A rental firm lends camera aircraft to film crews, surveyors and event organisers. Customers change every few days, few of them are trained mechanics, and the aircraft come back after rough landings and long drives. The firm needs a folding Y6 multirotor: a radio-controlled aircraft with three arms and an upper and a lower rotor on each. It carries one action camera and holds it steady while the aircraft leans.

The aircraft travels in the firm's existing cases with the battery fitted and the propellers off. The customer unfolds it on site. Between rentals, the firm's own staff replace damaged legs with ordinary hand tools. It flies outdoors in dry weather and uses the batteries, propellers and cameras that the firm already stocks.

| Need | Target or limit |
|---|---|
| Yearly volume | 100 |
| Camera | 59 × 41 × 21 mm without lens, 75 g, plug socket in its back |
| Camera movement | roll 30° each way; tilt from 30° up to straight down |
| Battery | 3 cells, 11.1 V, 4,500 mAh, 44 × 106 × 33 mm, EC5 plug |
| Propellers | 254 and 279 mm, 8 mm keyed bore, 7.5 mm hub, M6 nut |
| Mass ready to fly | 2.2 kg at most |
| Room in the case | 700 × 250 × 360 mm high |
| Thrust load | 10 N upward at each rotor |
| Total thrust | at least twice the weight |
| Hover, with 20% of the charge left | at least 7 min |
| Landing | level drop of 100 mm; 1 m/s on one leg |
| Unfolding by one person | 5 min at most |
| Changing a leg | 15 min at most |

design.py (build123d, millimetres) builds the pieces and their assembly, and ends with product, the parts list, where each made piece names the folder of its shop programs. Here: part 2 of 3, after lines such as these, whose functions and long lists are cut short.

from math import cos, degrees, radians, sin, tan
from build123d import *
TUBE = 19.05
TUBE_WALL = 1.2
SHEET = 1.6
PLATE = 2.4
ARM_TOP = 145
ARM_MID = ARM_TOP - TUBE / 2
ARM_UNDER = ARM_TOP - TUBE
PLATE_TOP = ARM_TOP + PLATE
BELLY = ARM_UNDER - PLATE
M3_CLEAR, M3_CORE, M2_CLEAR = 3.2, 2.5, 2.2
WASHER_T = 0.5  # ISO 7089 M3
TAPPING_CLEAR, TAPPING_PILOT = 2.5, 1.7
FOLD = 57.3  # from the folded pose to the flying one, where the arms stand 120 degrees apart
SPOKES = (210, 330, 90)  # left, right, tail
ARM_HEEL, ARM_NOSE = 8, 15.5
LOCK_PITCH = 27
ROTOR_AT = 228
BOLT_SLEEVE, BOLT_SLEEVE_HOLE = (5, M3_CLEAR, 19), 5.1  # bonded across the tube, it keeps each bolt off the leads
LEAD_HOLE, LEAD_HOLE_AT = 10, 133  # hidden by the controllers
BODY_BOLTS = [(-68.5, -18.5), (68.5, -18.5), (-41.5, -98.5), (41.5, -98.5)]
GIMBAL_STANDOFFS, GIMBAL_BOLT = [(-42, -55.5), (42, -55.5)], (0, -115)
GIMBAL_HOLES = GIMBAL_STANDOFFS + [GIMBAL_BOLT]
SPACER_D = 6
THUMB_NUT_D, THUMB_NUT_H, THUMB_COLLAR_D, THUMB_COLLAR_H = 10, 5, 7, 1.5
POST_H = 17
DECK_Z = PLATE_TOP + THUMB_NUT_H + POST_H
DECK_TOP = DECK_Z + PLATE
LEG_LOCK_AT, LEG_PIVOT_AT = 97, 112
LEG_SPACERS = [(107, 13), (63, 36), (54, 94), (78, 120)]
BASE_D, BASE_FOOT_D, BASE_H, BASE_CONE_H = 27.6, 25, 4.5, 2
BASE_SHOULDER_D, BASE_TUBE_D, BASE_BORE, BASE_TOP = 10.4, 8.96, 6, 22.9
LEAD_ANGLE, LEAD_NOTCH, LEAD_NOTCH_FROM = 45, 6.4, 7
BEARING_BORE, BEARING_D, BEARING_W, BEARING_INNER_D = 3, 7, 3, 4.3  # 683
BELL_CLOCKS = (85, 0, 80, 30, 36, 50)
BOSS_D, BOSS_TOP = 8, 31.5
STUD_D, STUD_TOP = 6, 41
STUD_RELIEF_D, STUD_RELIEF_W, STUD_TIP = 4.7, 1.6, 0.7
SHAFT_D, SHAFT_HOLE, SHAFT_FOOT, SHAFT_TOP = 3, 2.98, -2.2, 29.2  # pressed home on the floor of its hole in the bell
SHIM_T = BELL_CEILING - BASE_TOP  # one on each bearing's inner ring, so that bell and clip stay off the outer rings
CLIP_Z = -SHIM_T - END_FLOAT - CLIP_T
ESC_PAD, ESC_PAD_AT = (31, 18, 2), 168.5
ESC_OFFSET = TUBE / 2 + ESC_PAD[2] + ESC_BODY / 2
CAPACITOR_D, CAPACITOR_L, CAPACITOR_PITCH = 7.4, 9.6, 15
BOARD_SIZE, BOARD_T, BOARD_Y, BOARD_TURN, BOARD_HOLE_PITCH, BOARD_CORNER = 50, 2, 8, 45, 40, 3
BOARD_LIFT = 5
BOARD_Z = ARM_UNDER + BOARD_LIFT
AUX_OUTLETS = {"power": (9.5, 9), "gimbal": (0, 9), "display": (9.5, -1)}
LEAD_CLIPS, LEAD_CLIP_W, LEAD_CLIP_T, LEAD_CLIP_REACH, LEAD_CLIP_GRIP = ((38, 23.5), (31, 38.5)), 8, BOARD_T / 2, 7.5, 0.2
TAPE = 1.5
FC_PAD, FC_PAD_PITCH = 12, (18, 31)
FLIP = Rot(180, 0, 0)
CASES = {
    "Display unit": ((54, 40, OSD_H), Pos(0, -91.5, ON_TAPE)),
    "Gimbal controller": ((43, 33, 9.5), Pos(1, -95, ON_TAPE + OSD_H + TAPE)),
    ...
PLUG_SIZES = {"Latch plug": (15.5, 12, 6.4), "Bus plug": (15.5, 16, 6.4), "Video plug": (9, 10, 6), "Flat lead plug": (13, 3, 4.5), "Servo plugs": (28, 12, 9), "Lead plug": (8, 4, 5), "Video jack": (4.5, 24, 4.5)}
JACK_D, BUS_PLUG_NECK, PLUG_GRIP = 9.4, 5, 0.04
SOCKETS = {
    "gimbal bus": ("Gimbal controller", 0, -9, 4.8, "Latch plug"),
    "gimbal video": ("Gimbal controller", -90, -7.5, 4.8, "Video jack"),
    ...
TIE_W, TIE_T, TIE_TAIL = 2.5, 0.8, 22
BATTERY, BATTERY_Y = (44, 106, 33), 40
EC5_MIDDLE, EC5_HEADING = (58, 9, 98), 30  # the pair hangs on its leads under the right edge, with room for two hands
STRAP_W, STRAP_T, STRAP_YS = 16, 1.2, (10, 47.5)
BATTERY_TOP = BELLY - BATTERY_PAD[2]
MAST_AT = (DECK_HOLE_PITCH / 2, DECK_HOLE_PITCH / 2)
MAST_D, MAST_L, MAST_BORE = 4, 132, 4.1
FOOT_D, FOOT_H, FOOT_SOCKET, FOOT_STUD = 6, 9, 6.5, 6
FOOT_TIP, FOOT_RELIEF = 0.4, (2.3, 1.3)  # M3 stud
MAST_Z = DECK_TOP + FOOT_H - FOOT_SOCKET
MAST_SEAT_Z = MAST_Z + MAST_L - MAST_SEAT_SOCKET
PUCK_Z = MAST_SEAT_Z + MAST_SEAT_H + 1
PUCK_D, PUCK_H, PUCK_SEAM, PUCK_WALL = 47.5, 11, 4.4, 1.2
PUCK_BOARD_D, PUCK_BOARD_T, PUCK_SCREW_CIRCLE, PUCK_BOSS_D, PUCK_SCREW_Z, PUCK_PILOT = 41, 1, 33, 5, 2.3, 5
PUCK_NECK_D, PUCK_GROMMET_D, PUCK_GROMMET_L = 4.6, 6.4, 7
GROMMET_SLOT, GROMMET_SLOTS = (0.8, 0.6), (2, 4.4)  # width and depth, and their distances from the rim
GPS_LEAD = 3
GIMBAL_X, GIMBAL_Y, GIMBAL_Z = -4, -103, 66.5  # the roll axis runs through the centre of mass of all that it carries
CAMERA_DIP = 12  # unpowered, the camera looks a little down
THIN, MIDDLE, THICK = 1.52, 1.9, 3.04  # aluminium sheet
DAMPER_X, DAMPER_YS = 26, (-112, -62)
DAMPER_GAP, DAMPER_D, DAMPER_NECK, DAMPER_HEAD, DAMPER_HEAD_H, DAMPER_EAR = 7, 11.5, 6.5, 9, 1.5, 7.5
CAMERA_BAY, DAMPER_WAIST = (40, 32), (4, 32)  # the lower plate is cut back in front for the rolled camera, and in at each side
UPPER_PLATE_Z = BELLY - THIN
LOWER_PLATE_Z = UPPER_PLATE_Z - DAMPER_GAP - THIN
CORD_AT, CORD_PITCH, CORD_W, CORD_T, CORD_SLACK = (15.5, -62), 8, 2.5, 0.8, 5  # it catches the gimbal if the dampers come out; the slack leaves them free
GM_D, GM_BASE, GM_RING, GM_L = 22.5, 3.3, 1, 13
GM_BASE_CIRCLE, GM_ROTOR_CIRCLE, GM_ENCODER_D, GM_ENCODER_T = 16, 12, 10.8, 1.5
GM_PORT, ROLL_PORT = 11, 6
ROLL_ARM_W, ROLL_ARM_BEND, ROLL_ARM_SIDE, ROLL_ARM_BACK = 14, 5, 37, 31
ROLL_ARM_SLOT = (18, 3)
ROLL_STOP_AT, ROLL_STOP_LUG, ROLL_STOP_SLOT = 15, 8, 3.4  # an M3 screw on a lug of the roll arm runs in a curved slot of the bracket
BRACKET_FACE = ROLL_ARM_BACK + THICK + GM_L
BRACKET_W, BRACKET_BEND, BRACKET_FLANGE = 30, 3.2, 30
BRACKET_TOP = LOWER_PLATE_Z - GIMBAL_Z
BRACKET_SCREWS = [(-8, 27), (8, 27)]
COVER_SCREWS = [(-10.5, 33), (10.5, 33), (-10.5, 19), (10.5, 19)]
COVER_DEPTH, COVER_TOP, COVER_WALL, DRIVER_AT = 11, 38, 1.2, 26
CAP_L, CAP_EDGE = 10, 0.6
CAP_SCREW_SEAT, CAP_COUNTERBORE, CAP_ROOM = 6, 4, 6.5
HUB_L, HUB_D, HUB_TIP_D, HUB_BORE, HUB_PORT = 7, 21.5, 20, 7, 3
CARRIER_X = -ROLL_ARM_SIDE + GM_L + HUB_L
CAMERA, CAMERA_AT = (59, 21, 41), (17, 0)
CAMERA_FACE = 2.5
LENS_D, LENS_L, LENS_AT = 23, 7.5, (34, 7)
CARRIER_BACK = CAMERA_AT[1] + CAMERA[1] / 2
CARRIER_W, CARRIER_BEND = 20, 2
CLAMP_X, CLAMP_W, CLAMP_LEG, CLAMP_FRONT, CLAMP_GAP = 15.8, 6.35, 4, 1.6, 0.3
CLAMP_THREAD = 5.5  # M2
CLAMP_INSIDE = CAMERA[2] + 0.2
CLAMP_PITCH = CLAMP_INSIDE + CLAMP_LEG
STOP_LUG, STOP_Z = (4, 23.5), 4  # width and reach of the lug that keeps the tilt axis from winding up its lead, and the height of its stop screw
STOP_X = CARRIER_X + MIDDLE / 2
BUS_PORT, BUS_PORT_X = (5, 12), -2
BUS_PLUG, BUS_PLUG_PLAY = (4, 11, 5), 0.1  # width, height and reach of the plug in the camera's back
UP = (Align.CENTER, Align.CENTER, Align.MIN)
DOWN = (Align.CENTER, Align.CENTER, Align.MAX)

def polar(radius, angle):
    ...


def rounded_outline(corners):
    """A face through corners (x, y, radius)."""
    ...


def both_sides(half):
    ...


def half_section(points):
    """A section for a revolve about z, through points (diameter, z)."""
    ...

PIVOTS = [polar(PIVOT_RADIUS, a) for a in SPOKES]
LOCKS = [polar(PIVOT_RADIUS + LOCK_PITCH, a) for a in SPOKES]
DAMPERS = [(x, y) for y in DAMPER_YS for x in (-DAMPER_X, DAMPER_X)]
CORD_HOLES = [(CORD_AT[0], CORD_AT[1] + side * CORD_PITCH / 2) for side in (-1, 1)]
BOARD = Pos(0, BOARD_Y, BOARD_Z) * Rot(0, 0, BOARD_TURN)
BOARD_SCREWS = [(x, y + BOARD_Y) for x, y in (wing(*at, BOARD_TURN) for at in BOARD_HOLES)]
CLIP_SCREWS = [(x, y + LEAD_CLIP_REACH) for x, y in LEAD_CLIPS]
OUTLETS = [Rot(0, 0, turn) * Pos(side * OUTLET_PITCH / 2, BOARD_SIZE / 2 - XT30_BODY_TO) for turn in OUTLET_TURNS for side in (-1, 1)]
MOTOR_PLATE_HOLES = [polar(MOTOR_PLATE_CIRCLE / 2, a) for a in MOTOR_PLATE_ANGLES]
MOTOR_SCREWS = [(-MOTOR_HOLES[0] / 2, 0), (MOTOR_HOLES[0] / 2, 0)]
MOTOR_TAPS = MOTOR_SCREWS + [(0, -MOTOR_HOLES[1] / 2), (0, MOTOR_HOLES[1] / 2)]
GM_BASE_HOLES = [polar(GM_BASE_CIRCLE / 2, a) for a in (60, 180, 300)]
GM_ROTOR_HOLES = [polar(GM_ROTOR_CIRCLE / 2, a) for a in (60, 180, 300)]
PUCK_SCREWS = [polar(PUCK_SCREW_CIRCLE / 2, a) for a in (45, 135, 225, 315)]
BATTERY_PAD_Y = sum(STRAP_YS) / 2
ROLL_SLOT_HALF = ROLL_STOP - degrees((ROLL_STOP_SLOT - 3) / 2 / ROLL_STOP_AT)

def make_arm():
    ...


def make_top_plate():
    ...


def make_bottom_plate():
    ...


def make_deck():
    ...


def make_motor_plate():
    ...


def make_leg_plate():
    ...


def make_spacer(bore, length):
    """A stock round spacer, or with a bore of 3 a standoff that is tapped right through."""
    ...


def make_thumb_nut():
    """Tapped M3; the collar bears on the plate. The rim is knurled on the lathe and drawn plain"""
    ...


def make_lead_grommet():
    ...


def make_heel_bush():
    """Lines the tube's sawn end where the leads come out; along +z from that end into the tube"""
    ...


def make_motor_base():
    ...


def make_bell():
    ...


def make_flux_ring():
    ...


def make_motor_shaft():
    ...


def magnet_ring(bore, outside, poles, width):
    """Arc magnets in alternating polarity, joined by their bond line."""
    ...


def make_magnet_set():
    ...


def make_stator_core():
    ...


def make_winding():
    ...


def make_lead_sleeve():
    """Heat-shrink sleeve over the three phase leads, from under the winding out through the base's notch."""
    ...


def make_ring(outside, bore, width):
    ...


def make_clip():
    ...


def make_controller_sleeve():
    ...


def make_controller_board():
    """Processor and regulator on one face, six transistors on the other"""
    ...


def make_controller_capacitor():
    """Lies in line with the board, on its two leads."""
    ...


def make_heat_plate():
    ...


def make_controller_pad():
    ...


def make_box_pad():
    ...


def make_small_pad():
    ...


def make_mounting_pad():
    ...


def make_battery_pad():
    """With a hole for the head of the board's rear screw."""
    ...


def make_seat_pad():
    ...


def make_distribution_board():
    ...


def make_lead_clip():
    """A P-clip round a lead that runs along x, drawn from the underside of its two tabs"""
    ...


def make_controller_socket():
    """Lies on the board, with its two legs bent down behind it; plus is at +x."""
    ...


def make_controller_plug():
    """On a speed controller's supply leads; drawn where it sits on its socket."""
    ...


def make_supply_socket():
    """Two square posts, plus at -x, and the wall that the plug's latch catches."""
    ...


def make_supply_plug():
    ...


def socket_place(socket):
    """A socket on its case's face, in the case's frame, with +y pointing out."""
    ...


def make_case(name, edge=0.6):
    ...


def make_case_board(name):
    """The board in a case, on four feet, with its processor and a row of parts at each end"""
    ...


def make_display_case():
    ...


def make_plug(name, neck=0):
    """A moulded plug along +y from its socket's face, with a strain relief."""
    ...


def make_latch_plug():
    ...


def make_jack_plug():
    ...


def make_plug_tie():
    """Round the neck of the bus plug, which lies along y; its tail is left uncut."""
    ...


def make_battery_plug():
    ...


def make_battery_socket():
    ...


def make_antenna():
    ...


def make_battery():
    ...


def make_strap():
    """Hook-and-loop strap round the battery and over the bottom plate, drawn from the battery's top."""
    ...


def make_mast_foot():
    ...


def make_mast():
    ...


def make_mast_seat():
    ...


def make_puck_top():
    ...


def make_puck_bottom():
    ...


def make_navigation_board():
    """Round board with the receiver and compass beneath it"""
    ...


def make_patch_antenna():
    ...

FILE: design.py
def make_puck_grommet():
    """Along +z from the puck's rim."""
    with BuildPart() as grommet:
        revolve(half_section([(GPS_LEAD + 0.2, -3.8), (PUCK_NECK_D + 0.8, -3.8), (PUCK_NECK_D + 0.8, -3), (PUCK_NECK_D, -3), (PUCK_NECK_D, 0), (PUCK_GROMMET_D, 0),
                              (PUCK_GROMMET_D, PUCK_GROMMET_L - 0.6), (PUCK_GROMMET_D - 1.2, PUCK_GROMMET_L), (GPS_LEAD + 0.2, PUCK_GROMMET_L)]), Axis.Z)
        with Locations([(0, side * PUCK_GROMMET_D / 2, z) for side in (-1, 1) for z in GROMMET_SLOTS]):
            Box(PUCK_GROMMET_D, 2 * GROMMET_SLOT[1], GROMMET_SLOT[0], mode=Mode.SUBTRACT)
    return grommet.part


def make_cable_tie():
    """Round the mast and the lead behind it."""
    with BuildPart() as tie:
        with BuildSketch():
            with Locations((0, GPS_LEAD / 2 + 0.1)):
                SlotOverall(MAST_D + GPS_LEAD + 1.8, MAST_D + 1.6, rotation=90)
                SlotOverall(MAST_D + GPS_LEAD + 0.2, MAST_D, rotation=90, mode=Mode.SUBTRACT)
            with Locations((-MAST_D / 2 - 1.4, GPS_LEAD)):
                Rectangle(2.4, 3)
        extrude(amount=TIE_W)
    return tie.part


# ---------------------------------------------------------------- gimbal


def damper_plate_blank():
    with BuildSketch() as blank:
        with Locations((0, sum(DAMPER_YS) / 2)):
            RectangleRounded(2 * (DAMPER_X + DAMPER_EAR), DAMPER_YS[1] - DAMPER_YS[0] + 2 * DAMPER_EAR, DAMPER_EAR)
        with Locations(DAMPERS):
            Circle(DAMPER_NECK / 2, mode=Mode.SUBTRACT)
    return blank.sketch


def make_upper_damper_plate():
    with BuildPart() as plate:
        with BuildSketch():
            with Locations((0, GIMBAL_STANDOFFS[0][1] - 1.5)):
                SlotOverall(2 * GIMBAL_STANDOFFS[1][0] + 12, 13)
            with Locations(DAMPERS):
                Circle(DAMPER_NECK / 2, mode=Mode.SUBTRACT)
            add(damper_plate_blank())
            with Locations((0, sum(DAMPER_YS) / 2)):
                RectangleRounded(44, 34, 6, mode=Mode.SUBTRACT)
            with Locations(GIMBAL_HOLES + CORD_HOLES):
                Circle(M3_CLEAR / 2, mode=Mode.SUBTRACT)
        extrude(amount=THIN)
    return plate.part


def make_lower_damper_plate():
    with BuildPart() as plate:
        with BuildSketch():
            add(damper_plate_blank())
            with Locations((0, DAMPER_YS[0] - DAMPER_EAR)):
                RectangleRounded(CAMERA_BAY[0], 2 * CAMERA_BAY[1], 6, mode=Mode.SUBTRACT)
            with Locations([(side * (DAMPER_X + DAMPER_EAR), sum(DAMPER_YS) / 2) for side in (-1, 1)]):
                SlotOverall(DAMPER_WAIST[1], 2 * DAMPER_WAIST[0], rotation=90, mode=Mode.SUBTRACT)
            with Locations([(GIMBAL_X + x, GIMBAL_Y + y) for x, y in BRACKET_SCREWS] + CORD_HOLES):
                Circle(M3_CLEAR / 2, mode=Mode.SUBTRACT)
        extrude(amount=THIN)
    return plate.part


def make_damper():
    """A hollow rubber ball with a button at each end, from the top of the lower plate."""
    with BuildPart() as damper:
        with BuildSketch(Plane.XZ):
            with BuildLine():
                neck, head, bore, top = DAMPER_NECK / 2, DAMPER_HEAD / 2, 1.8, DAMPER_GAP
                ThreePointArc((head, 0), (DAMPER_D / 2, top / 2), (head, top))
                Polyline((head, top), (neck, top), (neck, top + THIN), (head, top + THIN), (head - 1, top + THIN + DAMPER_HEAD_H), (bore, top + THIN + DAMPER_HEAD_H), (bore, top - 0.5))
                ThreePointArc((bore, top - 0.5), (DAMPER_D / 2 - 1.5, top / 2), (bore, 0.5))
                Polyline((bore, 0.5), (bore, -THIN - DAMPER_HEAD_H), (head - 1, -THIN - DAMPER_HEAD_H), (head, -THIN), (neck, -THIN), (neck, 0), (head, 0))
            make_face()
        revolve(axis=Axis.Z)
    return damper.part


def make_safety_cord():
    """A slack loop through the bottom plate and both damper plates, drawn from the bottom plate's top, where its knot lies."""
    length = ARM_UNDER - LOWER_PLATE_Z + CORD_SLACK
    with BuildPart() as cord:
        with BuildSketch(Plane.YZ):
            with Locations((0, -length / 2)):
                RectangleRounded(CORD_PITCH + CORD_T, length + 2 * CORD_T, 0.8 + CORD_T)
                RectangleRounded(CORD_PITCH - CORD_T, length, 0.8, mode=Mode.SUBTRACT)
            with Locations((0, 1.7)):
                Circle(1.5)
        extrude(amount=CORD_W / 2, both=True)
    return cord.part


# The motors' mounting faces: z is the way that each motor points, x the way to the middle between two of its screws.
ROLL_FACE = Plane((0, BRACKET_FACE, 0), x_dir=(0, 0, -1), z_dir=(0, -1, 0))
TILT_FACE = Plane((-ROLL_ARM_SIDE, 0, 0), x_dir=(0, 1, 0), z_dir=(1, 0, 0))


def angle_section(corner, ends, radius, thickness):
    """A strip bent through a right angle. corner: the inner faces' meeting point; ends: how far the legs reach from it along x and y."""
    (x, y), (u, v) = corner, ends
    out_x, out_y = x - thickness * u / abs(u), y - thickness * v / abs(v)
    return rounded_outline([(x + u, y, 0), (x, y, radius), (x, y + v, 0), (out_x, y + v, 0), (out_x, out_y, radius + thickness), (x + u, out_y, 0)])


def roll_stop_slot(middle):
    """About the roll axis; middle is the angle at which the screw stands when the camera is level."""
    with BuildSketch() as slot:
        SlotArc(Edge.make_circle(ROLL_STOP_AT, start_angle=middle - ROLL_SLOT_HALF, end_angle=middle + ROLL_SLOT_HALF), ROLL_STOP_SLOT)
    return slot.sketch


def make_roll_bracket():
    with BuildPart() as bracket:
        with BuildSketch(Plane.YZ):
            add(angle_section((BRACKET_FACE, BRACKET_TOP - THICK), (-BRACKET_FLANGE, THICK - BRACKET_TOP), BRACKET_BEND, THICK))
        extrude(amount=BRACKET_W / 2, both=True)
        with BuildSketch(ROLL_FACE):
            Circle(BRACKET_W / 2)
        extrude(amount=-THICK)
        with BuildSketch(ROLL_FACE):
            Circle(GM_PORT / 2)
            with Locations(GM_BASE_HOLES):
                Circle(M2_CLEAR / 2)
            with Locations([(-z, x) for x, z in COVER_SCREWS]):
                Circle(TAPPING_CLEAR / 2)
            add(roll_stop_slot(180))
        extrude(amount=-THICK, mode=Mode.SUBTRACT)
        with Locations([(x, y, BRACKET_TOP) for x, y in BRACKET_SCREWS]):
            Hole(3 / 2, THICK)
    return bracket.part


def make_driver_cover():
    """Hides the gimbal's driver board behind the bracket; drawn from its rim along +z, with y upward"""
    with BuildPart() as cover:
        with BuildSketch() as outline:
            add(rounded_outline(both_sides([(BRACKET_W / 2, COVER_TOP, 3), (BRACKET_W / 2, -BRACKET_W / 2, BRACKET_W / 2 - 0.1)])))
        extrude(amount=COVER_DEPTH)
        chamfer(cover.faces().sort_by(Axis.Z)[-1].edges(), 0.8)
        with BuildSketch():
            offset(outline.sketch, -COVER_WALL)
            with Locations([(x + 1.2 * x / abs(x), y) for x, y in COVER_SCREWS]):
                SlotOverall(7.4, 5, mode=Mode.SUBTRACT)
        extrude(amount=COVER_DEPTH - COVER_WALL, mode=Mode.SUBTRACT)
        with Locations(COVER_SCREWS):
            Cylinder(TAPPING_PILOT / 2, 7.5, align=UP, mode=Mode.SUBTRACT)
        with BuildSketch(Plane.XY.offset(COVER_DEPTH)):
            with Locations((0, DRIVER_AT)):
                RectangleRounded(13.6, 4.6, 1)
        extrude(amount=-2 * COVER_WALL, mode=Mode.SUBTRACT)
    return cover.part


def make_driver_board():
    """Two-axis driver with the socket for the flat lead, drawn like its cover"""
    with BuildPart() as board:
        with Locations((0, DRIVER_AT, TAPE)):
            Box(14.5, 20, 1.2, align=UP)
        with Locations((0, DRIVER_AT, TAPE + 1.2)):
            Box(13, 4, COVER_DEPTH - TAPE - 1.2, align=UP)
            with GridLocations(7, 12, 2, 2):
                Box(5, 5, 1, align=UP)
    return board.part


def make_roll_arm():
    with BuildPart() as arm:
        with BuildSketch():
            add(angle_section((-ROLL_ARM_SIDE, ROLL_ARM_BACK), (ROLL_ARM_SIDE, -ROLL_ARM_BACK), ROLL_ARM_BEND, THICK))
        extrude(amount=ROLL_ARM_W / 2, both=True)
        with BuildSketch(Plane.XZ.offset(-ROLL_ARM_BACK)):
            SlotCenterPoint((0, ROLL_STOP_AT / 2), (0, ROLL_STOP_AT), ROLL_STOP_LUG)
        extrude(amount=-THICK)
        for face, port, holes in ((ROLL_FACE.offset(GM_L + THICK), ROLL_PORT, GM_ROTOR_HOLES), (TILT_FACE, GM_PORT, GM_BASE_HOLES)):
            with BuildSketch(face):
                Circle(GM_D / 2)
            extrude(amount=-THICK)
            with BuildSketch(face):
                Circle(port / 2)
                with Locations(holes):
                    Circle(M2_CLEAR / 2)
            extrude(amount=-THICK, mode=Mode.SUBTRACT)
        with BuildSketch(TILT_FACE):
            SlotOverall(*ROLL_ARM_SLOT, align=(Align.MIN, Align.CENTER))
        extrude(amount=-THICK, mode=Mode.SUBTRACT)
        with BuildSketch(Plane.XZ.offset(-ROLL_ARM_BACK)):
            with Locations((STOP_X, STOP_Z)):
                Circle(2 / 2)
            with Locations((0, ROLL_STOP_AT)):
                Circle(3 / 2)
        extrude(amount=-THICK, mode=Mode.SUBTRACT)
    return arm.part


def make_motor_cap():
    """Covers the tilt motor's angle sensor and the loop of its lead; drawn from its rim along +z."""
    with BuildPart() as cap:
        revolve(half_section([(GM_PORT, 0), (GM_D, 0), (GM_D, CAP_L - CAP_EDGE), (GM_D - 2 * CAP_EDGE, CAP_L), (0, CAP_L), (0, CAP_ROOM), (GM_PORT, CAP_ROOM)]), Axis.Z)
        with Locations([(x, y, CAP_L) for x, y in GM_BASE_HOLES]):
            CounterBoreHole(M2_CLEAR / 2, CAP_COUNTERBORE / 2, CAP_L - CAP_SCREW_SEAT)
    return cap.part


def make_tilt_hub():
    with BuildPart() as hub:
        revolve(half_section([(HUB_BORE, 0), (HUB_D, 0), (HUB_TIP_D, HUB_L), (HUB_BORE, HUB_L)]), Axis.Z)
        with Locations(GM_ROTOR_HOLES):
            Hole(M2_CLEAR / 2)
        with BuildSketch(Plane.YZ):
            with Locations((0, HUB_L / 2)):
                Circle(HUB_PORT / 2)
        extrude(amount=HUB_D, mode=Mode.SUBTRACT)
    return hub.part


def make_camera_carrier():
    inner = CARRIER_X + MIDDLE
    side, back = TILT_FACE.offset(GM_L + HUB_L), Plane((0, CARRIER_BACK, 0), x_dir=(1, 0, 0), z_dir=(0, -1, 0))
    with BuildPart() as carrier:
        with BuildSketch():
            add(angle_section((inner, CARRIER_BACK), (CLAMP_X - inner, -CARRIER_BACK), CARRIER_BEND, MIDDLE))
        extrude(amount=CARRIER_W / 2, both=True)
        with BuildSketch(side):
            Circle(CARRIER_W / 2)
            Rectangle(CARRIER_W, CARRIER_W, align=(Align.MAX, Align.CENTER), mode=Mode.INTERSECT)
            RectangleRounded(*STOP_LUG, 1.5, align=(Align.CENTER, Align.MIN))
        extrude(amount=MIDDLE)
        with BuildSketch(side):
            with Locations(GM_ROTOR_HOLES):
                Circle(M2_CLEAR / 2)
        extrude(amount=MIDDLE, mode=Mode.SUBTRACT)
        with BuildSketch(back):
            with Locations((CLAMP_X, 0)):
                SlotCenterToCenter(CLAMP_PITCH, CLAMP_W, rotation=90)
        extrude(amount=-MIDDLE)
        with BuildSketch(back):
            with Locations((CLAMP_X, -CLAMP_PITCH / 2), (CLAMP_X, CLAMP_PITCH / 2)):
                Circle(M2_CLEAR / 2)
            with Locations((BUS_PORT_X, 0)):
                RectangleRounded(*BUS_PORT, 1)
        extrude(amount=-MIDDLE, mode=Mode.SUBTRACT)
    return carrier.part


def make_camera_clamp():
    """A stirrup round the camera. x runs across its legs, y from the camera's face toward the carrier; the legs stop short of it so that the screws squeeze."""
    inside, outside, reach = CLAMP_INSIDE / 2, CLAMP_INSIDE / 2 + CLAMP_LEG, CAMERA[1] - CLAMP_GAP
    with BuildPart() as clamp:
        with BuildSketch():
            add(rounded_outline(both_sides([(outside, -CLAMP_FRONT, 3), (outside, reach, 0), (inside, reach, 0), (inside, 0, 1.7)])))
        extrude(amount=CLAMP_W)
        for d, depth in ((2, CLAMP_THREAD), (1.6, CLAMP_THREAD + 1.5)):
            with BuildSketch(Plane.XZ.offset(-reach)):
                with Locations((-CLAMP_PITCH / 2, CLAMP_W / 2), (CLAMP_PITCH / 2, CLAMP_W / 2)):
                    Circle(d / 2)
            extrude(amount=depth, mode=Mode.SUBTRACT)
    return clamp.part


def make_gimbal_motor_base():
    with BuildPart() as base:
        step = GM_BASE - GM_RING
        revolve(half_section([(7, 0), (GM_D, 0), (GM_D, step), (GM_D - 2, step), (GM_D - 2, GM_BASE), (8.4, GM_BASE), (8.4, 9.2), (7, 9.2)]), Axis.Z)
        with Locations(GM_BASE_HOLES):
            Cylinder(2 / 2, GM_BASE, align=UP, mode=Mode.SUBTRACT)
    return base.part


def make_gimbal_stator():
    with BuildPart() as stator:
        with BuildSketch(Plane.XY.offset(4.5)):
            Circle(5.2)
            with PolarLocations(6.7, 9):
                Rectangle(3.4, 3.2)
            Circle(8.4 / 2, mode=Mode.SUBTRACT)
        extrude(amount=4.5)
    return stator.part


def make_gimbal_rotor():
    """Can, twelve magnets and hollow shaft."""
    with BuildPart() as rotor:
        revolve(half_section([(2.8, -1), (4, -1), (4, 9.7), (GM_D - 2, 9.7), (GM_D - 2, GM_BASE + 0.3), (GM_D, GM_BASE + 0.3), (GM_D, GM_L - 0.4), (GM_D - 0.8, GM_L), (2.8, GM_L)]), Axis.Z)
        with BuildSketch(Plane.XY.offset(4.5)):
            add(magnet_ring(17.8, GM_D - 1.6, 12, 3.8))
        extrude(amount=4.5)
        with Locations([(x, y, GM_L) for x, y in GM_ROTOR_HOLES]):
            Hole(2 / 2, GM_L - 9.7)
    return rotor.part


def make_camera_body():
    with BuildPart() as body:
        with BuildSketch(Plane.XZ.offset(-CAMERA[1] / 2)):
            RectangleRounded(CAMERA[0], CAMERA[2], 2.5)
        extrude(amount=CAMERA[1] - CAMERA_FACE)
        lens = (LENS_AT[0] - CAMERA_AT[0], LENS_AT[1])
        with BuildSketch(Plane.XZ.offset(CAMERA[1] / 2 - CAMERA_FACE)):
            with Locations(lens):
                Circle(LENS_D / 2)
        extrude(amount=CAMERA_FACE + LENS_L)
        chamfer(body.faces().sort_by(Axis.Y)[0].edges(), 1)
        with Locations((lens[0], -CAMERA[1] / 2 - LENS_L, lens[1])):
            Cylinder(LENS_D / 2 - 3, 3, rotation=(90, 0, 0), mode=Mode.SUBTRACT)
        with Locations((-19, 0, CAMERA[2] / 2)):
            Cylinder(6.4, 1, mode=Mode.SUBTRACT)
            Cylinder(5.8, 1)
        with Locations((-26, -7, CAMERA[2] / 2)):
            Cylinder(1, 1, mode=Mode.SUBTRACT)
        with BuildSketch(Plane.XZ.offset(-CAMERA[1] / 2)):
            with Locations((BUS_PORT_X - CAMERA_AT[0], 0)):
                Rectangle(BUS_PLUG[0] + BUS_PLUG_PLAY, BUS_PLUG[1] + BUS_PLUG_PLAY)
        extrude(amount=BUS_PLUG[2] + 0.5, mode=Mode.SUBTRACT)
    return body.part


def make_camera_face():
    with BuildPart() as face:
        with BuildSketch(Plane.XZ.offset(CAMERA[1] / 2 - CAMERA_FACE)):
            RectangleRounded(CAMERA[0], CAMERA[2], 2.5)
        extrude(amount=CAMERA_FACE)
        fillet(face.faces().sort_by(Axis.Y)[0].edges(), 1.8)
        with BuildSketch(Plane.XZ.offset(CAMERA[1] / 2)):
            with Locations((LENS_AT[0] - CAMERA_AT[0], LENS_AT[1])):
                Circle(LENS_D / 2)
        extrude(amount=-CAMERA_FACE, mode=Mode.SUBTRACT)
        with BuildSketch(Plane.XZ.offset(CAMERA[1] / 2)):
            with Locations((-17, 9)):
                RectangleRounded(14, 13, 1)
            with Locations((-17, -10)):
                Circle(6.4)
                Circle(5.8, mode=Mode.SUBTRACT)
        extrude(amount=-0.8, mode=Mode.SUBTRACT)
    return face.part


def make_camera_board():
    """The inertial sensor, with the plug that reaches through the carrier into the camera"""
    with BuildPart() as board:
        with Locations((BUS_PORT_X + 2, CARRIER_BACK + MIDDLE, 0)):
            Box(16, 1.2, 16, align=(Align.CENTER, Align.MIN, Align.CENTER))
            with Locations((3, 1.2, 0)):
                Box(5, 3, 8, align=(Align.CENTER, Align.MIN, Align.CENTER))
        with Locations((BUS_PORT_X, CARRIER_BACK + MIDDLE, 0)):
            Box(BUS_PLUG[0], MIDDLE + BUS_PLUG[2], BUS_PLUG[1], align=(Align.CENTER, Align.MAX, Align.CENTER))
        chamfer(board.faces().sort_by(Axis.Y)[0].edges(), 0.5)
    return board.part


# ---------------------------------------------------------------- standard parts


def make_pan_screw(d, length, head_d=5.6, head_h=2.4):
    with BuildPart() as screw:
        with BuildSketch(Plane.XZ):
            with BuildLine():
                Polyline((head_d / 2, 0.45 * head_h), (head_d / 2, 0), (d / 2, 0), (d / 2, 0.12 * d - length), (0.38 * d, -length), (0, -length), (0, head_h), (0.28 * head_d, head_h))
                TangentArc((0.28 * head_d, head_h), (head_d / 2, 0.45 * head_h), tangent=(1, -0.3))
            make_face()
        revolve(axis=Axis.Z)
        with Locations((0, 0, head_h)):
            Box(0.55 * head_d, 0.13 * head_d, head_h, mode=Mode.SUBTRACT)
            Box(0.13 * head_d, 0.55 * head_d, head_h, mode=Mode.SUBTRACT)
    return screw.part


def make_cap_screw(length):
    """ISO 4762 M2."""
    with BuildPart() as screw:
        Cylinder(3.8 / 2, 2, align=UP)
        Cylinder(2 / 2, length, align=DOWN)
        with BuildSketch(Plane.XY.offset(2)):
            RegularPolygon(1.5 / 2, 6, major_radius=False)
        extrude(amount=-1.1, mode=Mode.SUBTRACT)
    return screw.part


def make_nut():
    """ISO 4032 M3."""
    with BuildPart() as nut:
        with BuildSketch():
            RegularPolygon(5.5 / 2, 6, major_radius=False)
            Circle(3 / 2, mode=Mode.SUBTRACT)
        extrude(amount=2.4)
    return nut.part


def make_lock_nut():
    """ISO 10511 M3."""
    with BuildPart() as nut:
        add(make_nut())
        revolve(half_section([(3, 2.4), (5.2, 2.4), (4.4, 4), (3, 4)]), Axis.Z)
    return nut.part


# ---------------------------------------------------------------- places

HEADINGS = (SPOKES[0] + FOLD, SPOKES[1] - FOLD, SPOKES[2])
ARMS = [Location((x, y, ARM_MID), (0, 0, heading)) for (x, y), heading in zip(PIVOTS, HEADINGS)]
MOUNTS = [arm * Pos(ROTOR_AT, 0, 0) * turn for arm in ARMS for turn in (Rot(0, 0, 0), FLIP)]  # upper, then lower, on each arm
MOTORS = [mount * Pos(0, 0, TUBE / 2 + SHEET) for mount in MOUNTS]
ROTORS = [motor * Rot(0, 0, clock) for motor, clock in zip(MOTORS, BELL_CLOCKS)]
BEARINGS = [motor * Pos(0, 0, z) for motor in MOTORS for z in (0, BASE_TOP - BEARING_W)]
SIDES = [arm * turn for arm in ARMS for turn in (Rot(0, 0, 0), FLIP)]  # each motor's controller lies on the +y side of these
CONTROLLERS = [side * Pos(0, ESC_OFFSET, 0) for side in SIDES]
LEGS = [arm * Pos(0, 0, -ARM_MID) * Rot(90, 0, 0) for arm in ARMS]
LEG_BOLTS = [[arm * Pos(at, 0, 0) * Rot(turn, 0, 0) for arm, turn in zip(ARMS, (-90, -90, 90))] for at in (LEG_PIVOT_AT, LEG_LOCK_AT)]  # all heads toward +x
BOLT_SLEEVES = [arm * Pos(at, 0, 0) * Rot(turn, 0, 0) for arm in ARMS for at, turn in ((0, 0), (LOCK_PITCH, 0), (LEG_LOCK_AT, 90), (LEG_PIVOT_AT, 90))
                if arm is not ARMS[2] or at != LOCK_PITCH]
OVER_LEG = Pos(0, 0, TUBE / 2 + PLATE)
GIMBAL = Pos(GIMBAL_X, GIMBAL_Y, GIMBAL_Z)
GIMBAL_MOTORS = [GIMBAL * ROLL_FACE.location, GIMBAL * TILT_FACE.location]
COVER = GIMBAL * Plane((0, BRACKET_FACE + THICK, 0), x_dir=(-1, 0, 0), z_dir=(0, 1, 0)).location
CAP = GIMBAL_MOTORS[1] * Pos(0, 0, -THICK) * FLIP
CARRIER = GIMBAL * Rot(CAMERA_DIP, 0, 0)
TILT_ROTOR = CARRIER * TILT_FACE.location
CAMERA_PLACE = CARRIER * Pos(*CAMERA_AT)
PUCK = Pos(*MAST_AT, PUCK_Z)
PACK = Pos(0, BATTERY_Y, BATTERY_TOP)
EC5_AT = Plane(EC5_MIDDLE, x_dir=(0, 0, 1), z_dir=(*polar(1, EC5_HEADING), 0)).location
OUTLET_AT = [BOARD * Pos(0, 0, BOARD_T) * outlet for outlet in OUTLETS]
AUX_OUTLET_AT = {name: BOARD * Pos(*at, BOARD_T) for name, at in AUX_OUTLETS.items()}
CASE_AT = {name: place for name, (_, place) in CASES.items()}
SOCKET_AT = {name: CASE_AT[socket[0]] * socket_place(name) for name, socket in SOCKETS.items()}
LEAD_SOCKETS = [name for name, socket in SOCKETS.items() if socket[-1] == "Lead plug"]

if __name__ == "__main__":
    arm, motor_plate, leg_plate, bolt_sleeve = make_arm(), make_motor_plate(), make_leg_plate(), make_ring(*BOLT_SLEEVE)
    spacer, standoff, post = make_spacer(M3_CLEAR, TUBE), make_spacer(3, TUBE), make_spacer(3, POST_H)
    thumb_nut, grommet, nut = make_thumb_nut(), make_lead_grommet(), make_nut()
    base, bell, flux_ring, shaft, magnets = make_motor_base(), make_bell(), make_flux_ring(), make_motor_shaft(), make_magnet_set()
    core, winding, lead_sleeve, clip = make_stator_core(), make_winding(), make_lead_sleeve(), make_clip()
    outer_ring, inner_ring = make_ring(BEARING_D, BEARING_INNER_D + 0.2, BEARING_W), make_ring(BEARING_INNER_D, BEARING_BORE, BEARING_W)
    shim = make_ring(BEARING_INNER_D, SHAFT_D + 0.05, SHIM_T)
    esc_sleeve, esc_board, heat_plate, esc_pad = make_controller_sleeve(), make_controller_board(), make_heat_plate(), make_controller_pad()
    box_pad, small_pad, mounting_pad, strap = make_box_pad(), make_small_pad(), make_mounting_pad(), make_strap()
    m3x5, m3x6, m3x8, m3x10, m3x14, m3x20, m3x25, m3x30, m3x35 = (make_pan_screw(3, length) for length in (5, 6, 8, 10, 14, 20, 25, 30, 35))
    m2x6, m2x12, m2x14 = (make_cap_screw(length) for length in (6, 12, 14))
    tapping, long_tapping = (make_pan_screw(2.2, length, 4.2, 1.8) for length in (6.5, 9.5))
    board_spacer, damper = make_ring(SPACER_D, M3_CLEAR, BOARD_LIFT), make_damper()
    gm_base, gm_stator, gm_rotor = make_gimbal_motor_base(), make_gimbal_stator(), make_gimbal_rotor()
    gm_ring, gm_bearing, gm_encoder = make_ring(GM_D, GM_D - 2, GM_RING), make_ring(7, 4.04, 2.5), make_ring(GM_ENCODER_D, 5, GM_ENCODER_T)
    lead_plug, lead_clip, capacitor = make_plug("Lead plug"), make_lead_clip(), make_controller_capacitor()
    heel_bush, lock_nut = make_heel_bush(), make_lock_nut()
    controller_socket, controller_plug, supply_socket, supply_plug = make_controller_socket(), make_controller_plug(), make_supply_socket(), make_supply_plug()

    assembly = Compound(children=[
        Pos(0, 0, BELLY) * make_bottom_plate(),  # Bottom plate-1
        Pos(0, 0, ARM_TOP) * make_top_plate(),  # Top plate-1
        Pos(0, 0, DECK_Z) * make_deck(),  # Deck-1
        *[place * arm for place in ARMS[:2]],  # Front arm
        ARMS[2] * arm,  # Tail arm-1
        *[place * Pos(0, 0, -BOLT_SLEEVE[2] / 2) * bolt_sleeve for place in BOLT_SLEEVES],  # Bolt sleeve
        ARMS[2] * Pos(LOCK_PITCH, 0, -BOLT_SLEEVE[2] / 2) * make_ring(BOLT_SLEEVE[0], 3, BOLT_SLEEVE[2]),  # Tapped sleeve-1
        *[place * Pos(LEAD_HOLE_AT, TUBE / 2, 0) * Rot(90, 0, 0) * grommet for place in SIDES],  # Lead grommet
        *[place * Pos(-ARM_HEEL, 0, 0) * Rot(0, 90, 0) * heel_bush for place in ARMS],  # Heel bush
        *[Pos(*at, BELLY) * FLIP * m3x35 for at in PIVOTS],  # Pivot bolt
        *[Pos(*at, PLATE_TOP) * thumb_nut for at in PIVOTS],  # Thumb nut
        *[Pos(*at, BELLY) * FLIP * thumb_nut for at in LOCKS[:2]],  # Thumb nut
        *[Pos(*at, PLATE_TOP) * m3x30 for at in LOCKS[:2]],  # Lock bolt
        *[Pos(*at, PLATE_TOP + THUMB_NUT_H) * post for at in PIVOTS],  # Deck post
        *[Pos(*at, DECK_TOP) * m3x6 for at in PIVOTS],  # Deck screw
        *[Pos(*at, ARM_UNDER) * spacer for at in BODY_BOLTS + [GIMBAL_BOLT]],  # Body spacer
        *[Pos(*at, PLATE_TOP) * m3x30 for at in BODY_BOLTS],  # Body bolt
        *[Pos(*at, BELLY) * FLIP * lock_nut for at in BODY_BOLTS],  # Body nut
        *[Pos(*LOCKS[2]) * place * m3x10 for place in (Pos(0, 0, PLATE_TOP), Pos(0, 0, BELLY) * FLIP)],  # Tail screw
        *[place * Pos(0, 0, TUBE / 2) * motor_plate for place in MOUNTS],  # Motor plate
        *[place * Pos(*at, -TUBE / 2) * spacer for place in MOUNTS[::2] for at in MOTOR_PLATE_HOLES],  # Mount spacer
        *[place * Pos(*at) * m3x25 for place in MOTORS[::2] for at in MOTOR_PLATE_HOLES],  # Mount bolt
        *[place * Pos(*at) * nut for place in MOTORS[1::2] for at in MOTOR_PLATE_HOLES],  # Mount nut
        *[place * Pos(*at, -SHEET - (0 if k % 2 else TUBE_WALL)) * FLIP * m3x6 for k, place in enumerate(MOTORS) for at in MOTOR_SCREWS],  # Motor screw
        *[place * base for place in MOTORS],  # Motor base
        *[place * core for place in MOTORS],  # Stator core
        *[place * winding for place in MOTORS],  # Stator winding
        *[place * Rot(0, 0, LEAD_ANGLE) * lead_sleeve for place in MOTORS],  # Stator lead sleeve
        *[place * outer_ring for place in BEARINGS],  # Bearing outer ring
        *[place * inner_ring for place in BEARINGS],  # Bearing inner ring
        *[place * bell for place in ROTORS],  # Bell
        *[place * flux_ring for place in ROTORS],  # Flux ring
        *[place * magnets for place in ROTORS],  # Magnet set
        *[place * shaft for place in ROTORS],  # Motor shaft

        *[place * Pos(0, 0, z) * shim for place in ROTORS for z in (-SHIM_T, BASE_TOP)],  # Shim
        *[place * Pos(0, 0, CLIP_Z) * clip for place in MOTORS],  # Shaft clip
        *[place * Pos(ESC_PAD_AT, TUBE / 2, 0) * Rot(-90, 0, 0) * esc_pad for place in SIDES],  # Controller pad
        *[place * esc_sleeve for place in CONTROLLERS],  # Controller sleeve
        *[place * esc_board for place in CONTROLLERS],  # Controller board
        *[place * at * capacitor for place in CONTROLLERS for at in (Pos(0, 0, -CAPACITOR_PITCH / 2), Pos(0, 0, CAPACITOR_PITCH / 2))],  # Controller capacitor
        *[place * heat_plate for place in CONTROLLERS],  # Controller heat plate
        *[place * Pos(0, 0, z) * leg_plate for place in LEGS for z in (-TUBE / 2 - PLATE, TUBE / 2)],  # Leg plate
        *[place * Pos(*at, -TUBE / 2) * standoff for place in LEGS for at in LEG_SPACERS],  # Leg spacer
        *[place * Pos(*at) * turn * OVER_LEG * m3x10 for place in LEGS for turn in (FLIP, Rot(0, 0, 0)) for at in LEG_SPACERS],  # Leg screw
        *[place * OVER_LEG * m3x30 for place in LEG_BOLTS[0]],  # Leg pivot bolt
        *[place * FLIP * OVER_LEG * lock_nut for place in LEG_BOLTS[0]],  # Leg pivot nut
        *[place * OVER_LEG * m3x30 for place in LEG_BOLTS[1]],  # Leg lock bolt
        *[place * FLIP * OVER_LEG * lock_nut for place in LEG_BOLTS[1]],  # Leg lock nut
        BOARD * make_distribution_board(),  # Distribution board-1
        *[place * controller_socket for place in OUTLET_AT],  # Controller socket
        *[place * controller_plug for place in OUTLET_AT],  # Controller plug
        *[place * supply_socket for place in AUX_OUTLET_AT.values()],  # Supply socket
        *[place * supply_plug for place in AUX_OUTLET_AT.values()],  # Supply plug
        *[Pos(*at, ARM_UNDER) * board_spacer for at in BOARD_SCREWS + CLIP_SCREWS],  # Board spacer
        *[Pos(*at, BELLY) * FLIP * m3x14 for at in BOARD_SCREWS + CLIP_SCREWS],  # Board screw
        *[Pos(*at, BOARD_Z + BOARD_T) * nut for at in BOARD_SCREWS + CLIP_SCREWS],  # Board nut
        *[Pos(*at, BOARD_Z) * lead_clip for at in LEAD_CLIPS],  # Lead clip
        Pos(0, BATTERY_PAD_Y, BATTERY_TOP) * make_battery_pad(),  # Battery pad-1
        PACK * make_battery(),  # Battery-1
        EC5_AT * make_battery_plug(),  # Battery plug-1
        EC5_AT * make_battery_socket(),  # Battery socket-1
        *[Pos(0, y, BATTERY_TOP) * strap for y in STRAP_YS],  # Battery strap
        *[CASE_AT[name] * Pos(0, 0, -TAPE) * box_pad for name in ("Display unit", "Gimbal controller")],  # Box pad
        *[CASE_AT["Flight controller"] * Pos(0, 0, -TAPE) * at * mounting_pad for at in GridLocations(*FC_PAD_PITCH, 2, 2)],  # Mounting pad
        *[CASE_AT[name] * Pos(0, 0, -TAPE) * small_pad for name in ("Power unit", "Receiver", "Transmitter", "Status lamp")],  # Small pad
        CASE_AT["Display unit"] * make_display_case(),  # Display unit case-1
        CASE_AT["Display unit"] * make_case_board("Display unit"),  # Display unit board-1
        CASE_AT["Gimbal controller"] * make_case("Gimbal controller", 0.4),  # Gimbal controller case-1
        CASE_AT["Gimbal controller"] * make_case_board("Gimbal controller"),  # Gimbal controller board-1
        CASE_AT["Flight controller"] * make_case("Flight controller"),  # Flight controller case-1
        CASE_AT["Flight controller"] * make_case_board("Flight controller"),  # Flight controller board-1
        CASE_AT["Power unit"] * make_case("Power unit"),  # Power unit case-1
        CASE_AT["Power unit"] * make_case_board("Power unit"),  # Power unit board-1
        CASE_AT["Receiver"] * make_case("Receiver"),  # Receiver case-1
        CASE_AT["Receiver"] * make_case_board("Receiver"),  # Receiver board-1
        CASE_AT["Transmitter"] * make_case("Transmitter"),  # Transmitter case-1
        CASE_AT["Transmitter"] * make_case_board("Transmitter"),  # Transmitter board-1
        CASE_AT["Transmitter"] * Pos(0, 0, CASES["Transmitter"][0][2]) * make_antenna(),  # Transmitter antenna-1
        CASE_AT["Status lamp"] * make_case("Status lamp"),  # Status lamp case-1
        CASE_AT["Status lamp"] * make_case_board("Status lamp"),  # Status lamp board-1
        SOCKET_AT["gimbal bus"] * make_latch_plug(),  # Latch plug-1
        SOCKET_AT["gimbal video"] * make_jack_plug(),  # Video jack-1
        SOCKET_AT["gimbal lead"] * make_plug("Flat lead plug"),  # Flat lead plug-1
        SOCKET_AT["display bus"] * make_plug("Bus plug", BUS_PLUG_NECK),  # Bus plug-1
        SOCKET_AT["display bus"] * Pos(0, PLUG_SIZES["Bus plug"][1] + BUS_PLUG_NECK / 2) * make_plug_tie(),  # Plug tie-1
        SOCKET_AT["display out"] * make_plug("Video plug"),  # Video plug-1
        SOCKET_AT["servo bank"] * make_plug("Servo plugs"),  # Servo plugs-1
        *[SOCKET_AT[name] * lead_plug for name in LEAD_SOCKETS],  # Lead plug
        Pos(*MAST_AT, DECK_TOP) * make_mast_foot(),  # Mast foot-1
        Pos(*MAST_AT, DECK_Z) * FLIP * make_ring(7, M3_CLEAR, WASHER_T),  # Mast washer-1
        Pos(*MAST_AT, DECK_Z - WASHER_T) * FLIP * nut,  # Mast nut-1
        Pos(*MAST_AT, MAST_Z) * make_mast(),  # Mast-1
        Pos(*MAST_AT, MAST_SEAT_Z) * make_mast_seat(),  # Mast seat-1
        Pos(*MAST_AT, DECK_TOP + FOOT_H + 5) * make_cable_tie(),  # Cable tie-1
        PUCK * Pos(0, 0, -1) * make_seat_pad(),  # Seat pad-1
        PUCK * make_puck_bottom(),  # Puck bottom-1
        PUCK * make_puck_top(),  # Puck top-1
        PUCK * make_navigation_board(),  # Navigation board-1
        PUCK * make_patch_antenna(),  # Patch antenna-1
        PUCK * Pos(0, -PUCK_D / 2, PUCK_SEAM) * Rot(90, 0, 0) * make_puck_grommet(),  # Puck grommet-1
        *[PUCK * Pos(*at, PUCK_SCREW_Z) * FLIP * tapping for at in PUCK_SCREWS],  # Puck screw
        Pos(*GIMBAL_BOLT, PLATE_TOP) * m3x30,  # Gimbal bolt-1
        Pos(*GIMBAL_BOLT, UPPER_PLATE_Z) * FLIP * lock_nut,  # Gimbal nut-1
        *[Pos(*at, ARM_UNDER) * standoff for at in GIMBAL_STANDOFFS],  # Gimbal standoff
        *[Pos(*at, UPPER_PLATE_Z) * FLIP * m3x10 for at in GIMBAL_STANDOFFS],  # Gimbal screw
        *[Pos(*at, PLATE_TOP) * m3x8 for at in GIMBAL_STANDOFFS],  # Standoff screw
        Pos(0, 0, UPPER_PLATE_Z) * make_upper_damper_plate(),  # Upper damper plate-1
        Pos(0, 0, LOWER_PLATE_Z) * make_lower_damper_plate(),  # Lower damper plate-1
        *[Pos(*at, LOWER_PLATE_Z + THIN) * damper for at in DAMPERS],  # Damper
        Pos(*CORD_AT, ARM_UNDER) * make_safety_cord(),  # Safety cord-1
        GIMBAL * make_roll_bracket(),  # Roll bracket-1
        GIMBAL_MOTORS[0] * Pos(0, 0, -THICK) * make_ring(GM_PORT + 0.06, GM_PORT - 1.8, THICK - GM_ENCODER_T),  # Bracket bush-1
        *[GIMBAL * Pos(*at, BRACKET_TOP + THIN) * m3x5 for at in BRACKET_SCREWS],  # Bracket screw
        COVER * make_driver_cover(),  # Driver cover-1
        COVER * make_driver_board(),  # Driver board-1
        COVER * Pos(0, DRIVER_AT, 0) * mounting_pad,  # Mounting pad-5
        *[COVER * Pos(*at, -THICK) * FLIP * long_tapping for at in COVER_SCREWS],  # Cover screw
        *[place * gm_base for place in GIMBAL_MOTORS],  # Gimbal motor base
        *[place * Pos(0, 0, GM_BASE - GM_RING) * gm_ring for place in GIMBAL_MOTORS],  # Gimbal motor ring
        *[place * gm_stator for place in GIMBAL_MOTORS],  # Gimbal motor stator
        *[place * Pos(0, 0, z) * gm_bearing for place in GIMBAL_MOTORS for z in (0.3, 6.7)],  # Gimbal motor bearing
        *[place * Pos(0, 0, -GM_ENCODER_T) * gm_encoder for place in GIMBAL_MOTORS],  # Gimbal motor encoder
        *[place * gm_rotor for place in (GIMBAL_MOTORS[0], TILT_ROTOR)],  # Gimbal motor rotor
        *[GIMBAL_MOTORS[0] * Pos(*at, -THICK) * FLIP * m2x6 for at in GM_BASE_HOLES],  # Roll motor screw
        GIMBAL * make_roll_arm(),  # Roll arm-1
        *[GIMBAL_MOTORS[0] * Pos(*at, GM_L + THICK) * m2x6 for at in GM_ROTOR_HOLES],  # Roll arm screw
        GIMBAL_MOTORS[0] * Pos(0, 0, GM_L) * make_ring(ROLL_PORT + 0.06, ROLL_PORT - 1.4, THICK),  # Roll bush-1
        GIMBAL * Pos(STOP_X, ROLL_ARM_BACK + THICK, STOP_Z) * Rot(-90, 0, 0) * m2x14,  # Stop screw-1
        GIMBAL * Pos(0, ROLL_ARM_BACK, ROLL_STOP_AT) * Rot(90, 0, 0) * m3x20,  # Roll stop screw-1
        CAP * make_motor_cap(),  # Motor cap-1
        *[CAP * Pos(*at, CAP_SCREW_SEAT) * m2x12 for at in GM_BASE_HOLES],  # Cap screw
        TILT_ROTOR * Pos(0, 0, GM_L) * make_tilt_hub(),  # Tilt hub-1
        TILT_ROTOR * Pos(HUB_BORE / 2, 0, GM_L + HUB_L / 2) * Rot(0, 90, 0) * make_ring(HUB_PORT + 0.06, HUB_PORT - 1, (HUB_D - HUB_BORE) / 2),  # Tilt bush-1
        TILT_ROTOR * Pos(0, 0, GM_L) * make_ring(HUB_BORE + 0.06, HUB_BORE - 3, 1.8),  # Hub bush-1
        CARRIER * make_camera_carrier(),  # Camera carrier-1
        *[TILT_ROTOR * Pos(*at, GM_L + HUB_L + MIDDLE) * m2x12 for at in GM_ROTOR_HOLES],  # Hub screw
        CARRIER * make_camera_board(),  # Camera board-1
        CAMERA_PLACE * make_camera_body(),  # Camera body-1
        CAMERA_PLACE * make_camera_face(),  # Camera face-1
        CARRIER * Pos(CLAMP_X - CLAMP_W / 2, CARRIER_BACK - CAMERA[1], 0) * Rot(0, 90, 0) * make_camera_clamp(),  # Camera clamp-1
        *[CARRIER * Pos(CLAMP_X, CARRIER_BACK + MIDDLE, z) * Rot(-90, 0, 0) * m2x6 for z in (-CLAMP_PITCH / 2, CLAMP_PITCH / 2)],  # Clamp screw
    ])

    def copies(name, group, each=1):
        """The names of one group's copies, where each group has so many."""
        return [f"{name}-{group * each + k + 1}" for k in range(each)]

    def point(place, x=0, y=0, z=0):
        return [round(v, 3) for v in (place * Pos(x, y, z)).position]

    def way(place, x, y, z):
        return [round(v, 5) for v in ((place * Pos(x, y, z)).position - place.position).normalized()]

    def made(folder, material, finish, **more):
        return {"folder": folder, "material": material, "finish": finish, **more}

    def unit(name, finish, material, grams, **more):
        return {"bought": name, "finish": finish, "material": material, "grams": grams, **more}

    def tapped(d, pitch, holes, start, end, male=False):
        return [{"male": male, "d": d, "pitch": pitch, "from": [x, y, start], "to": [x, y, end]} for x, y in holes]

    def tapped_through(length):
        return [thread for end in (0, length) for thread in tapped(3, 0.5, [(0, 0)], end, length / 2)]

    LAMINATE, BAR, BENT = "phenolic laminate", "aluminium 6061-T6", "aluminium 5052-H32"
    G10, BLACK, ANODISED, GREEN = "#24282a plastic", "black plastic", "#1c1d20 anodised aluminium", "#1d6b3a plastic"
    YELLOW, BLUE, WHITE = "#e0b820 plastic", "#1f5fc4 plastic", "#e8e6dc plastic"
    MOTOR = "brushless outrunner motor 2212, 850 rpm/V, 11.1 V 20 A, with balanced bell and M6 propeller stud"
    ESC = "brushless speed controller 30 A, 11.1 V, with low-voltage cut-off and 3.5 mm bullet plugs"
    GIMBAL_MOTOR = "brushless gimbal motor 1804, 12 V 0.5 A, hollow shaft, with magnetic encoder"
    ACTION_CAMERA = "action camera 59 x 41 x 21, 5 V 2 W"
    NAVIGATION = "satellite receiver and compass module 5 V 0.3 W, with patch antenna"
    BATTERY_PACK = "lithium polymer battery, 3 cells, 11.1 V 4500 mAh 40 C, with EC5 plug"
    CASED = {
        "Flight controller": ("flight controller 5 V 1.5 W, with gyroscopes, accelerometers and barometer", "#b3261e plastic", 27),
        "Power unit": ("power unit 11.1 V to 5 V 3 A, with CAN hub", BLACK, 24),
        "Display unit": ("on-screen display unit 11.1 V 1.5 W", "#26272a paint", 42),
        "Gimbal controller": ("gimbal control unit 11.1 V 6 W", "#4b4d52 paint", 22),
        "Receiver": ("radio receiver 2.4 GHz 5 V 0.4 W", BLACK, 10),
        "Transmitter": ("video transmitter 5.8 GHz 11.1 V 1.5 W, with antenna", BLACK, 14),
        "Status lamp": ("status lamp unit 5 V 1 W", "#d8d8d0 plastic", 10),
    }
    CENTRE = [(0, 0)]
    pieces = {
        "Front arm": made("arm", "aluminium 6063-T6", "#2486d8 anodised aluminium"),
        "Tail arm": made("arm", "aluminium 6063-T6", ANODISED),
        "Top plate": made("top_plate", LAMINATE, G10),
        "Bottom plate": made("bottom_plate", LAMINATE, G10),
        "Deck": made("deck", LAMINATE, "#3c4140 plastic"),
        "Motor plate": made("motor_plate", LAMINATE, G10),
        "Leg plate": made("leg_plate", LAMINATE, G10),
        "Bolt sleeve": unit("aluminium spacer 3.2 x 5 x 19", "aluminium", "aluminium", 0.6),
        "Tapped sleeve": unit("round aluminium standoff M3 x 5 x 19", "aluminium", "aluminium", 0.7, threads=tapped_through(BOLT_SLEEVE[2])),
        **{name: unit("aluminium spacer 3.2 x 6 x 19.05", ANODISED, "aluminium", 1) for name in ("Body spacer", "Mount spacer")},
        "Gimbal standoff": unit("round aluminium standoff M3 x 6 x 19.05", ANODISED, "aluminium", 1.1, threads=tapped_through(TUBE)),
        "Leg spacer": unit("round nylon standoff M3 x 6 x 19.05", BLACK, "PA6", 0.5, threads=tapped_through(TUBE)),
        "Deck post": unit("round aluminium standoff M3 x 6 x 17", ANODISED, "aluminium", 1, threads=tapped_through(POST_H)),
        "Thumb nut": made("thumb_nut", BAR, "#7a1414 anodised aluminium", threads=tapped(3, 0.5, CENTRE, 0, THUMB_NUT_H)),
        "Motor base": unit(MOTOR, ANODISED, "aluminium", 7, threads=tapped(3, 0.5, MOTOR_TAPS, 0, BASE_H)),
        "Bell": unit(MOTOR, ANODISED, "aluminium", 4.9, threads=tapped(STUD_D, 1, CENTRE, BOSS_TOP + STUD_RELIEF_W, STUD_TOP, male=True)),
        "Flux ring": unit(MOTOR, "blackened steel", "steel", 11),
        "Motor shaft": unit(MOTOR, "stainless steel", "steel", 1.7),
        "Stator core": unit(MOTOR, "#4d5a52 paint", "steel", 15),
        "Stator winding": unit(MOTOR, "copper", "copper", 11),
        "Stator lead sleeve": unit(MOTOR, "black rubber", "rubber", 2),
        "Magnet set": unit(MOTOR, "nickel", "steel", 8),
        "Bearing outer ring": unit(MOTOR, "steel", "steel", 0.3),
        "Bearing inner ring": unit(MOTOR, "steel", "steel", 0.15),
        "Shim": unit(MOTOR, "brass", "brass", 0.03),
        "Shaft clip": unit(MOTOR, "blackened steel", "steel", 0.08),
        "Controller sleeve": unit(ESC, "#26272a rubber", "PVC", 5),
        "Controller board": unit(ESC, GREEN, "FR4", 11),
        "Controller capacitor": unit(ESC, "aluminium", "aluminium", 0.8),
        "Controller heat plate": unit(ESC, "aluminium", "aluminium", 3),
        "Controller pad": made("controller_pad", "foam", "#e4e2da plastic"),
        "Box pad": made("box_pad", "foam", "dark grey plastic"),
        "Small pad": made("small_pad", "foam", "dark grey plastic"),
        "Mounting pad": made("mounting_pad", "foam", "dark grey plastic"),
        "Battery pad": made("battery_pad", "foam", "dark grey plastic"),
        "Seat pad": made("seat_pad", "foam", "dark grey plastic"),
        "Lead grommet": unit("grommet for a 10 mm hole", "black rubber", "rubber", 0.3),
        "Heel bush": unit("open bush for 19 mm square tube", "black rubber", "rubber", 0.4),
        "Distribution board": made("distribution_board", "FR4", "#1c4fa0 plastic"),
        "Controller socket": unit("XT30PW board socket 30 A", YELLOW, "PA6", 1.3),
        "Controller plug": unit("XT30U plug 30 A", YELLOW, "PA6", 0.8),
        "Supply socket": unit("JST VH board socket, 2 poles, 10 A", WHITE, "PA6", 0.4),
        "Supply plug": unit("JST VH plug, 2 poles, 10 A", WHITE, "PA6", 0.7),
        "Lead clip": unit("nylon P-clip for a 4 mm lead", BLACK, "PA6", 0.3),
        "Board spacer": unit("nylon spacer 3.2 x 6 x 5", BLACK, "PA6", 0.1),
        "Battery": unit(BATTERY_PACK, "#2b2d33 plastic", "PVC", 335),
        "Battery plug": unit(BATTERY_PACK, BLUE, "PA6", 7),
        "Battery socket": unit("EC5 socket 120 A, 150 A for seconds", BLUE, "PA6", 7),
        "Battery strap": unit("hook-and-loop strap 16 x 220", "black fabric", "fabric", 3),
        **{f"{name} case": unit(words, finish, "ABS", round(0.55 * grams)) for name, (words, finish, grams) in CASED.items()},
        **{f"{name} board": unit(words, GREEN, "FR4", grams - round(0.55 * grams)) for name, (words, _, grams) in CASED.items()},
        "Transmitter antenna": unit(CASED["Transmitter"][0], "black rubber", "ABS", 5),
        "Latch plug": unit("CAN plug with latch", "#9a9c9c plastic", "PVC", 2),
        "Bus plug": unit("CAN plug", "#9a9c9c plastic", "PVC", 2),
        "Video plug": unit("video lead plug, 3 poles", "#77797a plastic", "PVC", 1),
        "Lead plug": unit("keyed lead plug, 4 poles", BLACK, "PA6", 0.3),
        "Video jack": unit("jack plug 2.5 mm", BLACK, "PVC", 3),
        "Flat lead plug": unit("flat lead plug, 8 poles", BLACK, "PA6", 0.5),
        "Servo plugs": unit("bank of servo plugs", BLACK, "PA6", 4),
        "Mast": unit("pultruded carbon rod 4 x 132", BLACK, "carbon fibre", 2.6),
        "Mast foot": made("mast_foot", BAR, ANODISED, threads=tapped(3, 0.5, CENTRE, -FOOT_RELIEF[1], -FOOT_STUD, male=True)),
        "Mast seat": made("mast_seat", BAR, ANODISED),
        "Cable tie": unit("cable tie 2.5 mm", BLACK, "PA6", 0.1),
        "Plug tie": unit("cable tie 2.5 mm", WHITE, "PA6", 0.1),
        "Puck top": made("puck_top", "PA12", "#f1efe6 plastic"),
        "Puck bottom": made("puck_bottom", "PA12", "#f1efe6 plastic"),
        "Navigation board": unit(NAVIGATION, GREEN, "FR4", 5),
        "Patch antenna": unit(NAVIGATION, "#d9c9a0 plastic", "ceramic", 8),
        "Puck grommet": unit("strain relief grommet for a 3 mm lead", "#9a9c9c rubber", "rubber", 0.3),
        "Upper damper plate": made("upper_damper_plate", BENT, ANODISED),
        "Lower damper plate": made("lower_damper_plate", BENT, ANODISED),
        "Damper": unit("rubber damping ball", "#2e3033 rubber", "rubber", 0.7),
        "Safety cord": unit("flat polyester cord 2.5 x 0.8, 200 N", "black fabric", "fabric", 0.2),
        "Roll bracket": made("roll_bracket", BENT, ANODISED),
        "Driver cover": made("driver_cover", "PA12", BLACK),
        "Driver board": unit("two-axis gimbal driver board 12 V 1 A", GREEN, "FR4", 3),
        "Roll arm": made("roll_arm", BENT, ANODISED, threads=[{"male": False, "d": d, "pitch": pitch, "from": [x, ROLL_ARM_BACK + THICK, z], "to": [x, ROLL_ARM_BACK, z]}
                                                              for d, pitch, x, z in ((2, 0.4, STOP_X, STOP_Z), (3, 0.5, 0, ROLL_STOP_AT))]),
        "Motor cap": made("motor_cap", BAR, "#6d6a68 anodised aluminium"),
        "Tilt hub": made("tilt_hub", BAR, ANODISED),
        "Camera carrier": made("camera_carrier", BENT, ANODISED),
        "Camera clamp": made("camera_clamp", BAR, ANODISED),
        "Gimbal motor base": unit(GIMBAL_MOTOR, ANODISED, "aluminium", 3.5, threads=tapped(2, 0.4, GM_BASE_HOLES, 0, GM_BASE)),
        "Gimbal motor ring": unit(GIMBAL_MOTOR, "brass", "brass", 0.5),
        "Gimbal motor stator": unit(GIMBAL_MOTOR, "copper", "copper", 5),
        "Gimbal motor bearing": unit(GIMBAL_MOTOR, "steel", "steel", 0.4),
        "Gimbal motor encoder": unit(GIMBAL_MOTOR, GREEN, "FR4", 0.3),
        "Gimbal motor rotor": unit(GIMBAL_MOTOR, ANODISED, "steel", 10, threads=tapped(2, 0.4, GM_ROTOR_HOLES, GM_L, GM_L - GM_BASE)),
        "Bracket bush": unit("silicone cable sleeve 11 x 1.5", "black rubber", "silicone", 0.05),
        "Roll bush": unit("silicone cable sleeve 6 x 3", "black rubber", "silicone", 0.05),
        "Tilt bush": unit("silicone cable sleeve 3 x 7", "black rubber", "silicone", 0.05),
        "Hub bush": unit("silicone cable sleeve 7 x 1.8", "black rubber", "silicone", 0.05),
        "Camera board": unit("inertial sensor board 5 V with camera bus plug", BLACK, "FR4", 2),
        "Camera body": unit(ACTION_CAMERA, "#1e1f22 plastic", "ABS", 69),
        "Camera face": unit(ACTION_CAMERA, "#b9bcb8 paint", "ABS", 6),
        # Steel screws and plain nuts go in with threadlocker, which has no join of its own
        # The sleeves keep the bolts from crushing the tubes. Each deck post is jammed on its thumb nut, which locks the fold's friction.
        "Pivot bolt": {"bought": "ISO7045 M3x35"},
        **{name: {"bought": "ISO7045 M3x30"} for name in ("Lock bolt", "Body bolt", "Gimbal bolt", "Leg pivot bolt", "Leg lock bolt")},
        "Mount bolt": {"bought": "ISO7045 M3x25"},
        "Roll stop screw": {"bought": "ISO7045 M3x20"},
        "Board screw": {"bought": "ISO7045 M3x14"},
        **{name: {"bought": "ISO7045 M3x10"} for name in ("Gimbal screw", "Tail screw")},
        "Standoff screw": {"bought": "ISO7045 M3x8"},
        **{name: {"bought": "ISO7045 M3x6"} for name in ("Deck screw", "Motor screw")},
        "Bracket screw": {"bought": "ISO7045 M3x5"},
        "Leg screw": {"bought": "ISO7045 M3x10", "material": "PA6", "finish": BLACK, "grams": 0.1},
        **{name: {"bought": "ISO4032 M3"} for name in ("Mount nut", "Board nut", "Mast nut")},
        **{name: {"bought": "ISO10511 M3"} for name in ("Body nut", "Gimbal nut", "Leg pivot nut", "Leg lock nut")},
        "Mast washer": {"bought": "ISO7089 M3"},
        **{name: {"bought": "ISO4762 M2x6"} for name in ("Roll motor screw", "Roll arm screw", "Clamp screw")},
        **{name: {"bought": "ISO4762 M2x12"} for name in ("Cap screw", "Hub screw")},
        "Stop screw": {"bought": "ISO4762 M2x14"},
        "Puck screw": {"bought": "TAPPING 2.2x6.5"},
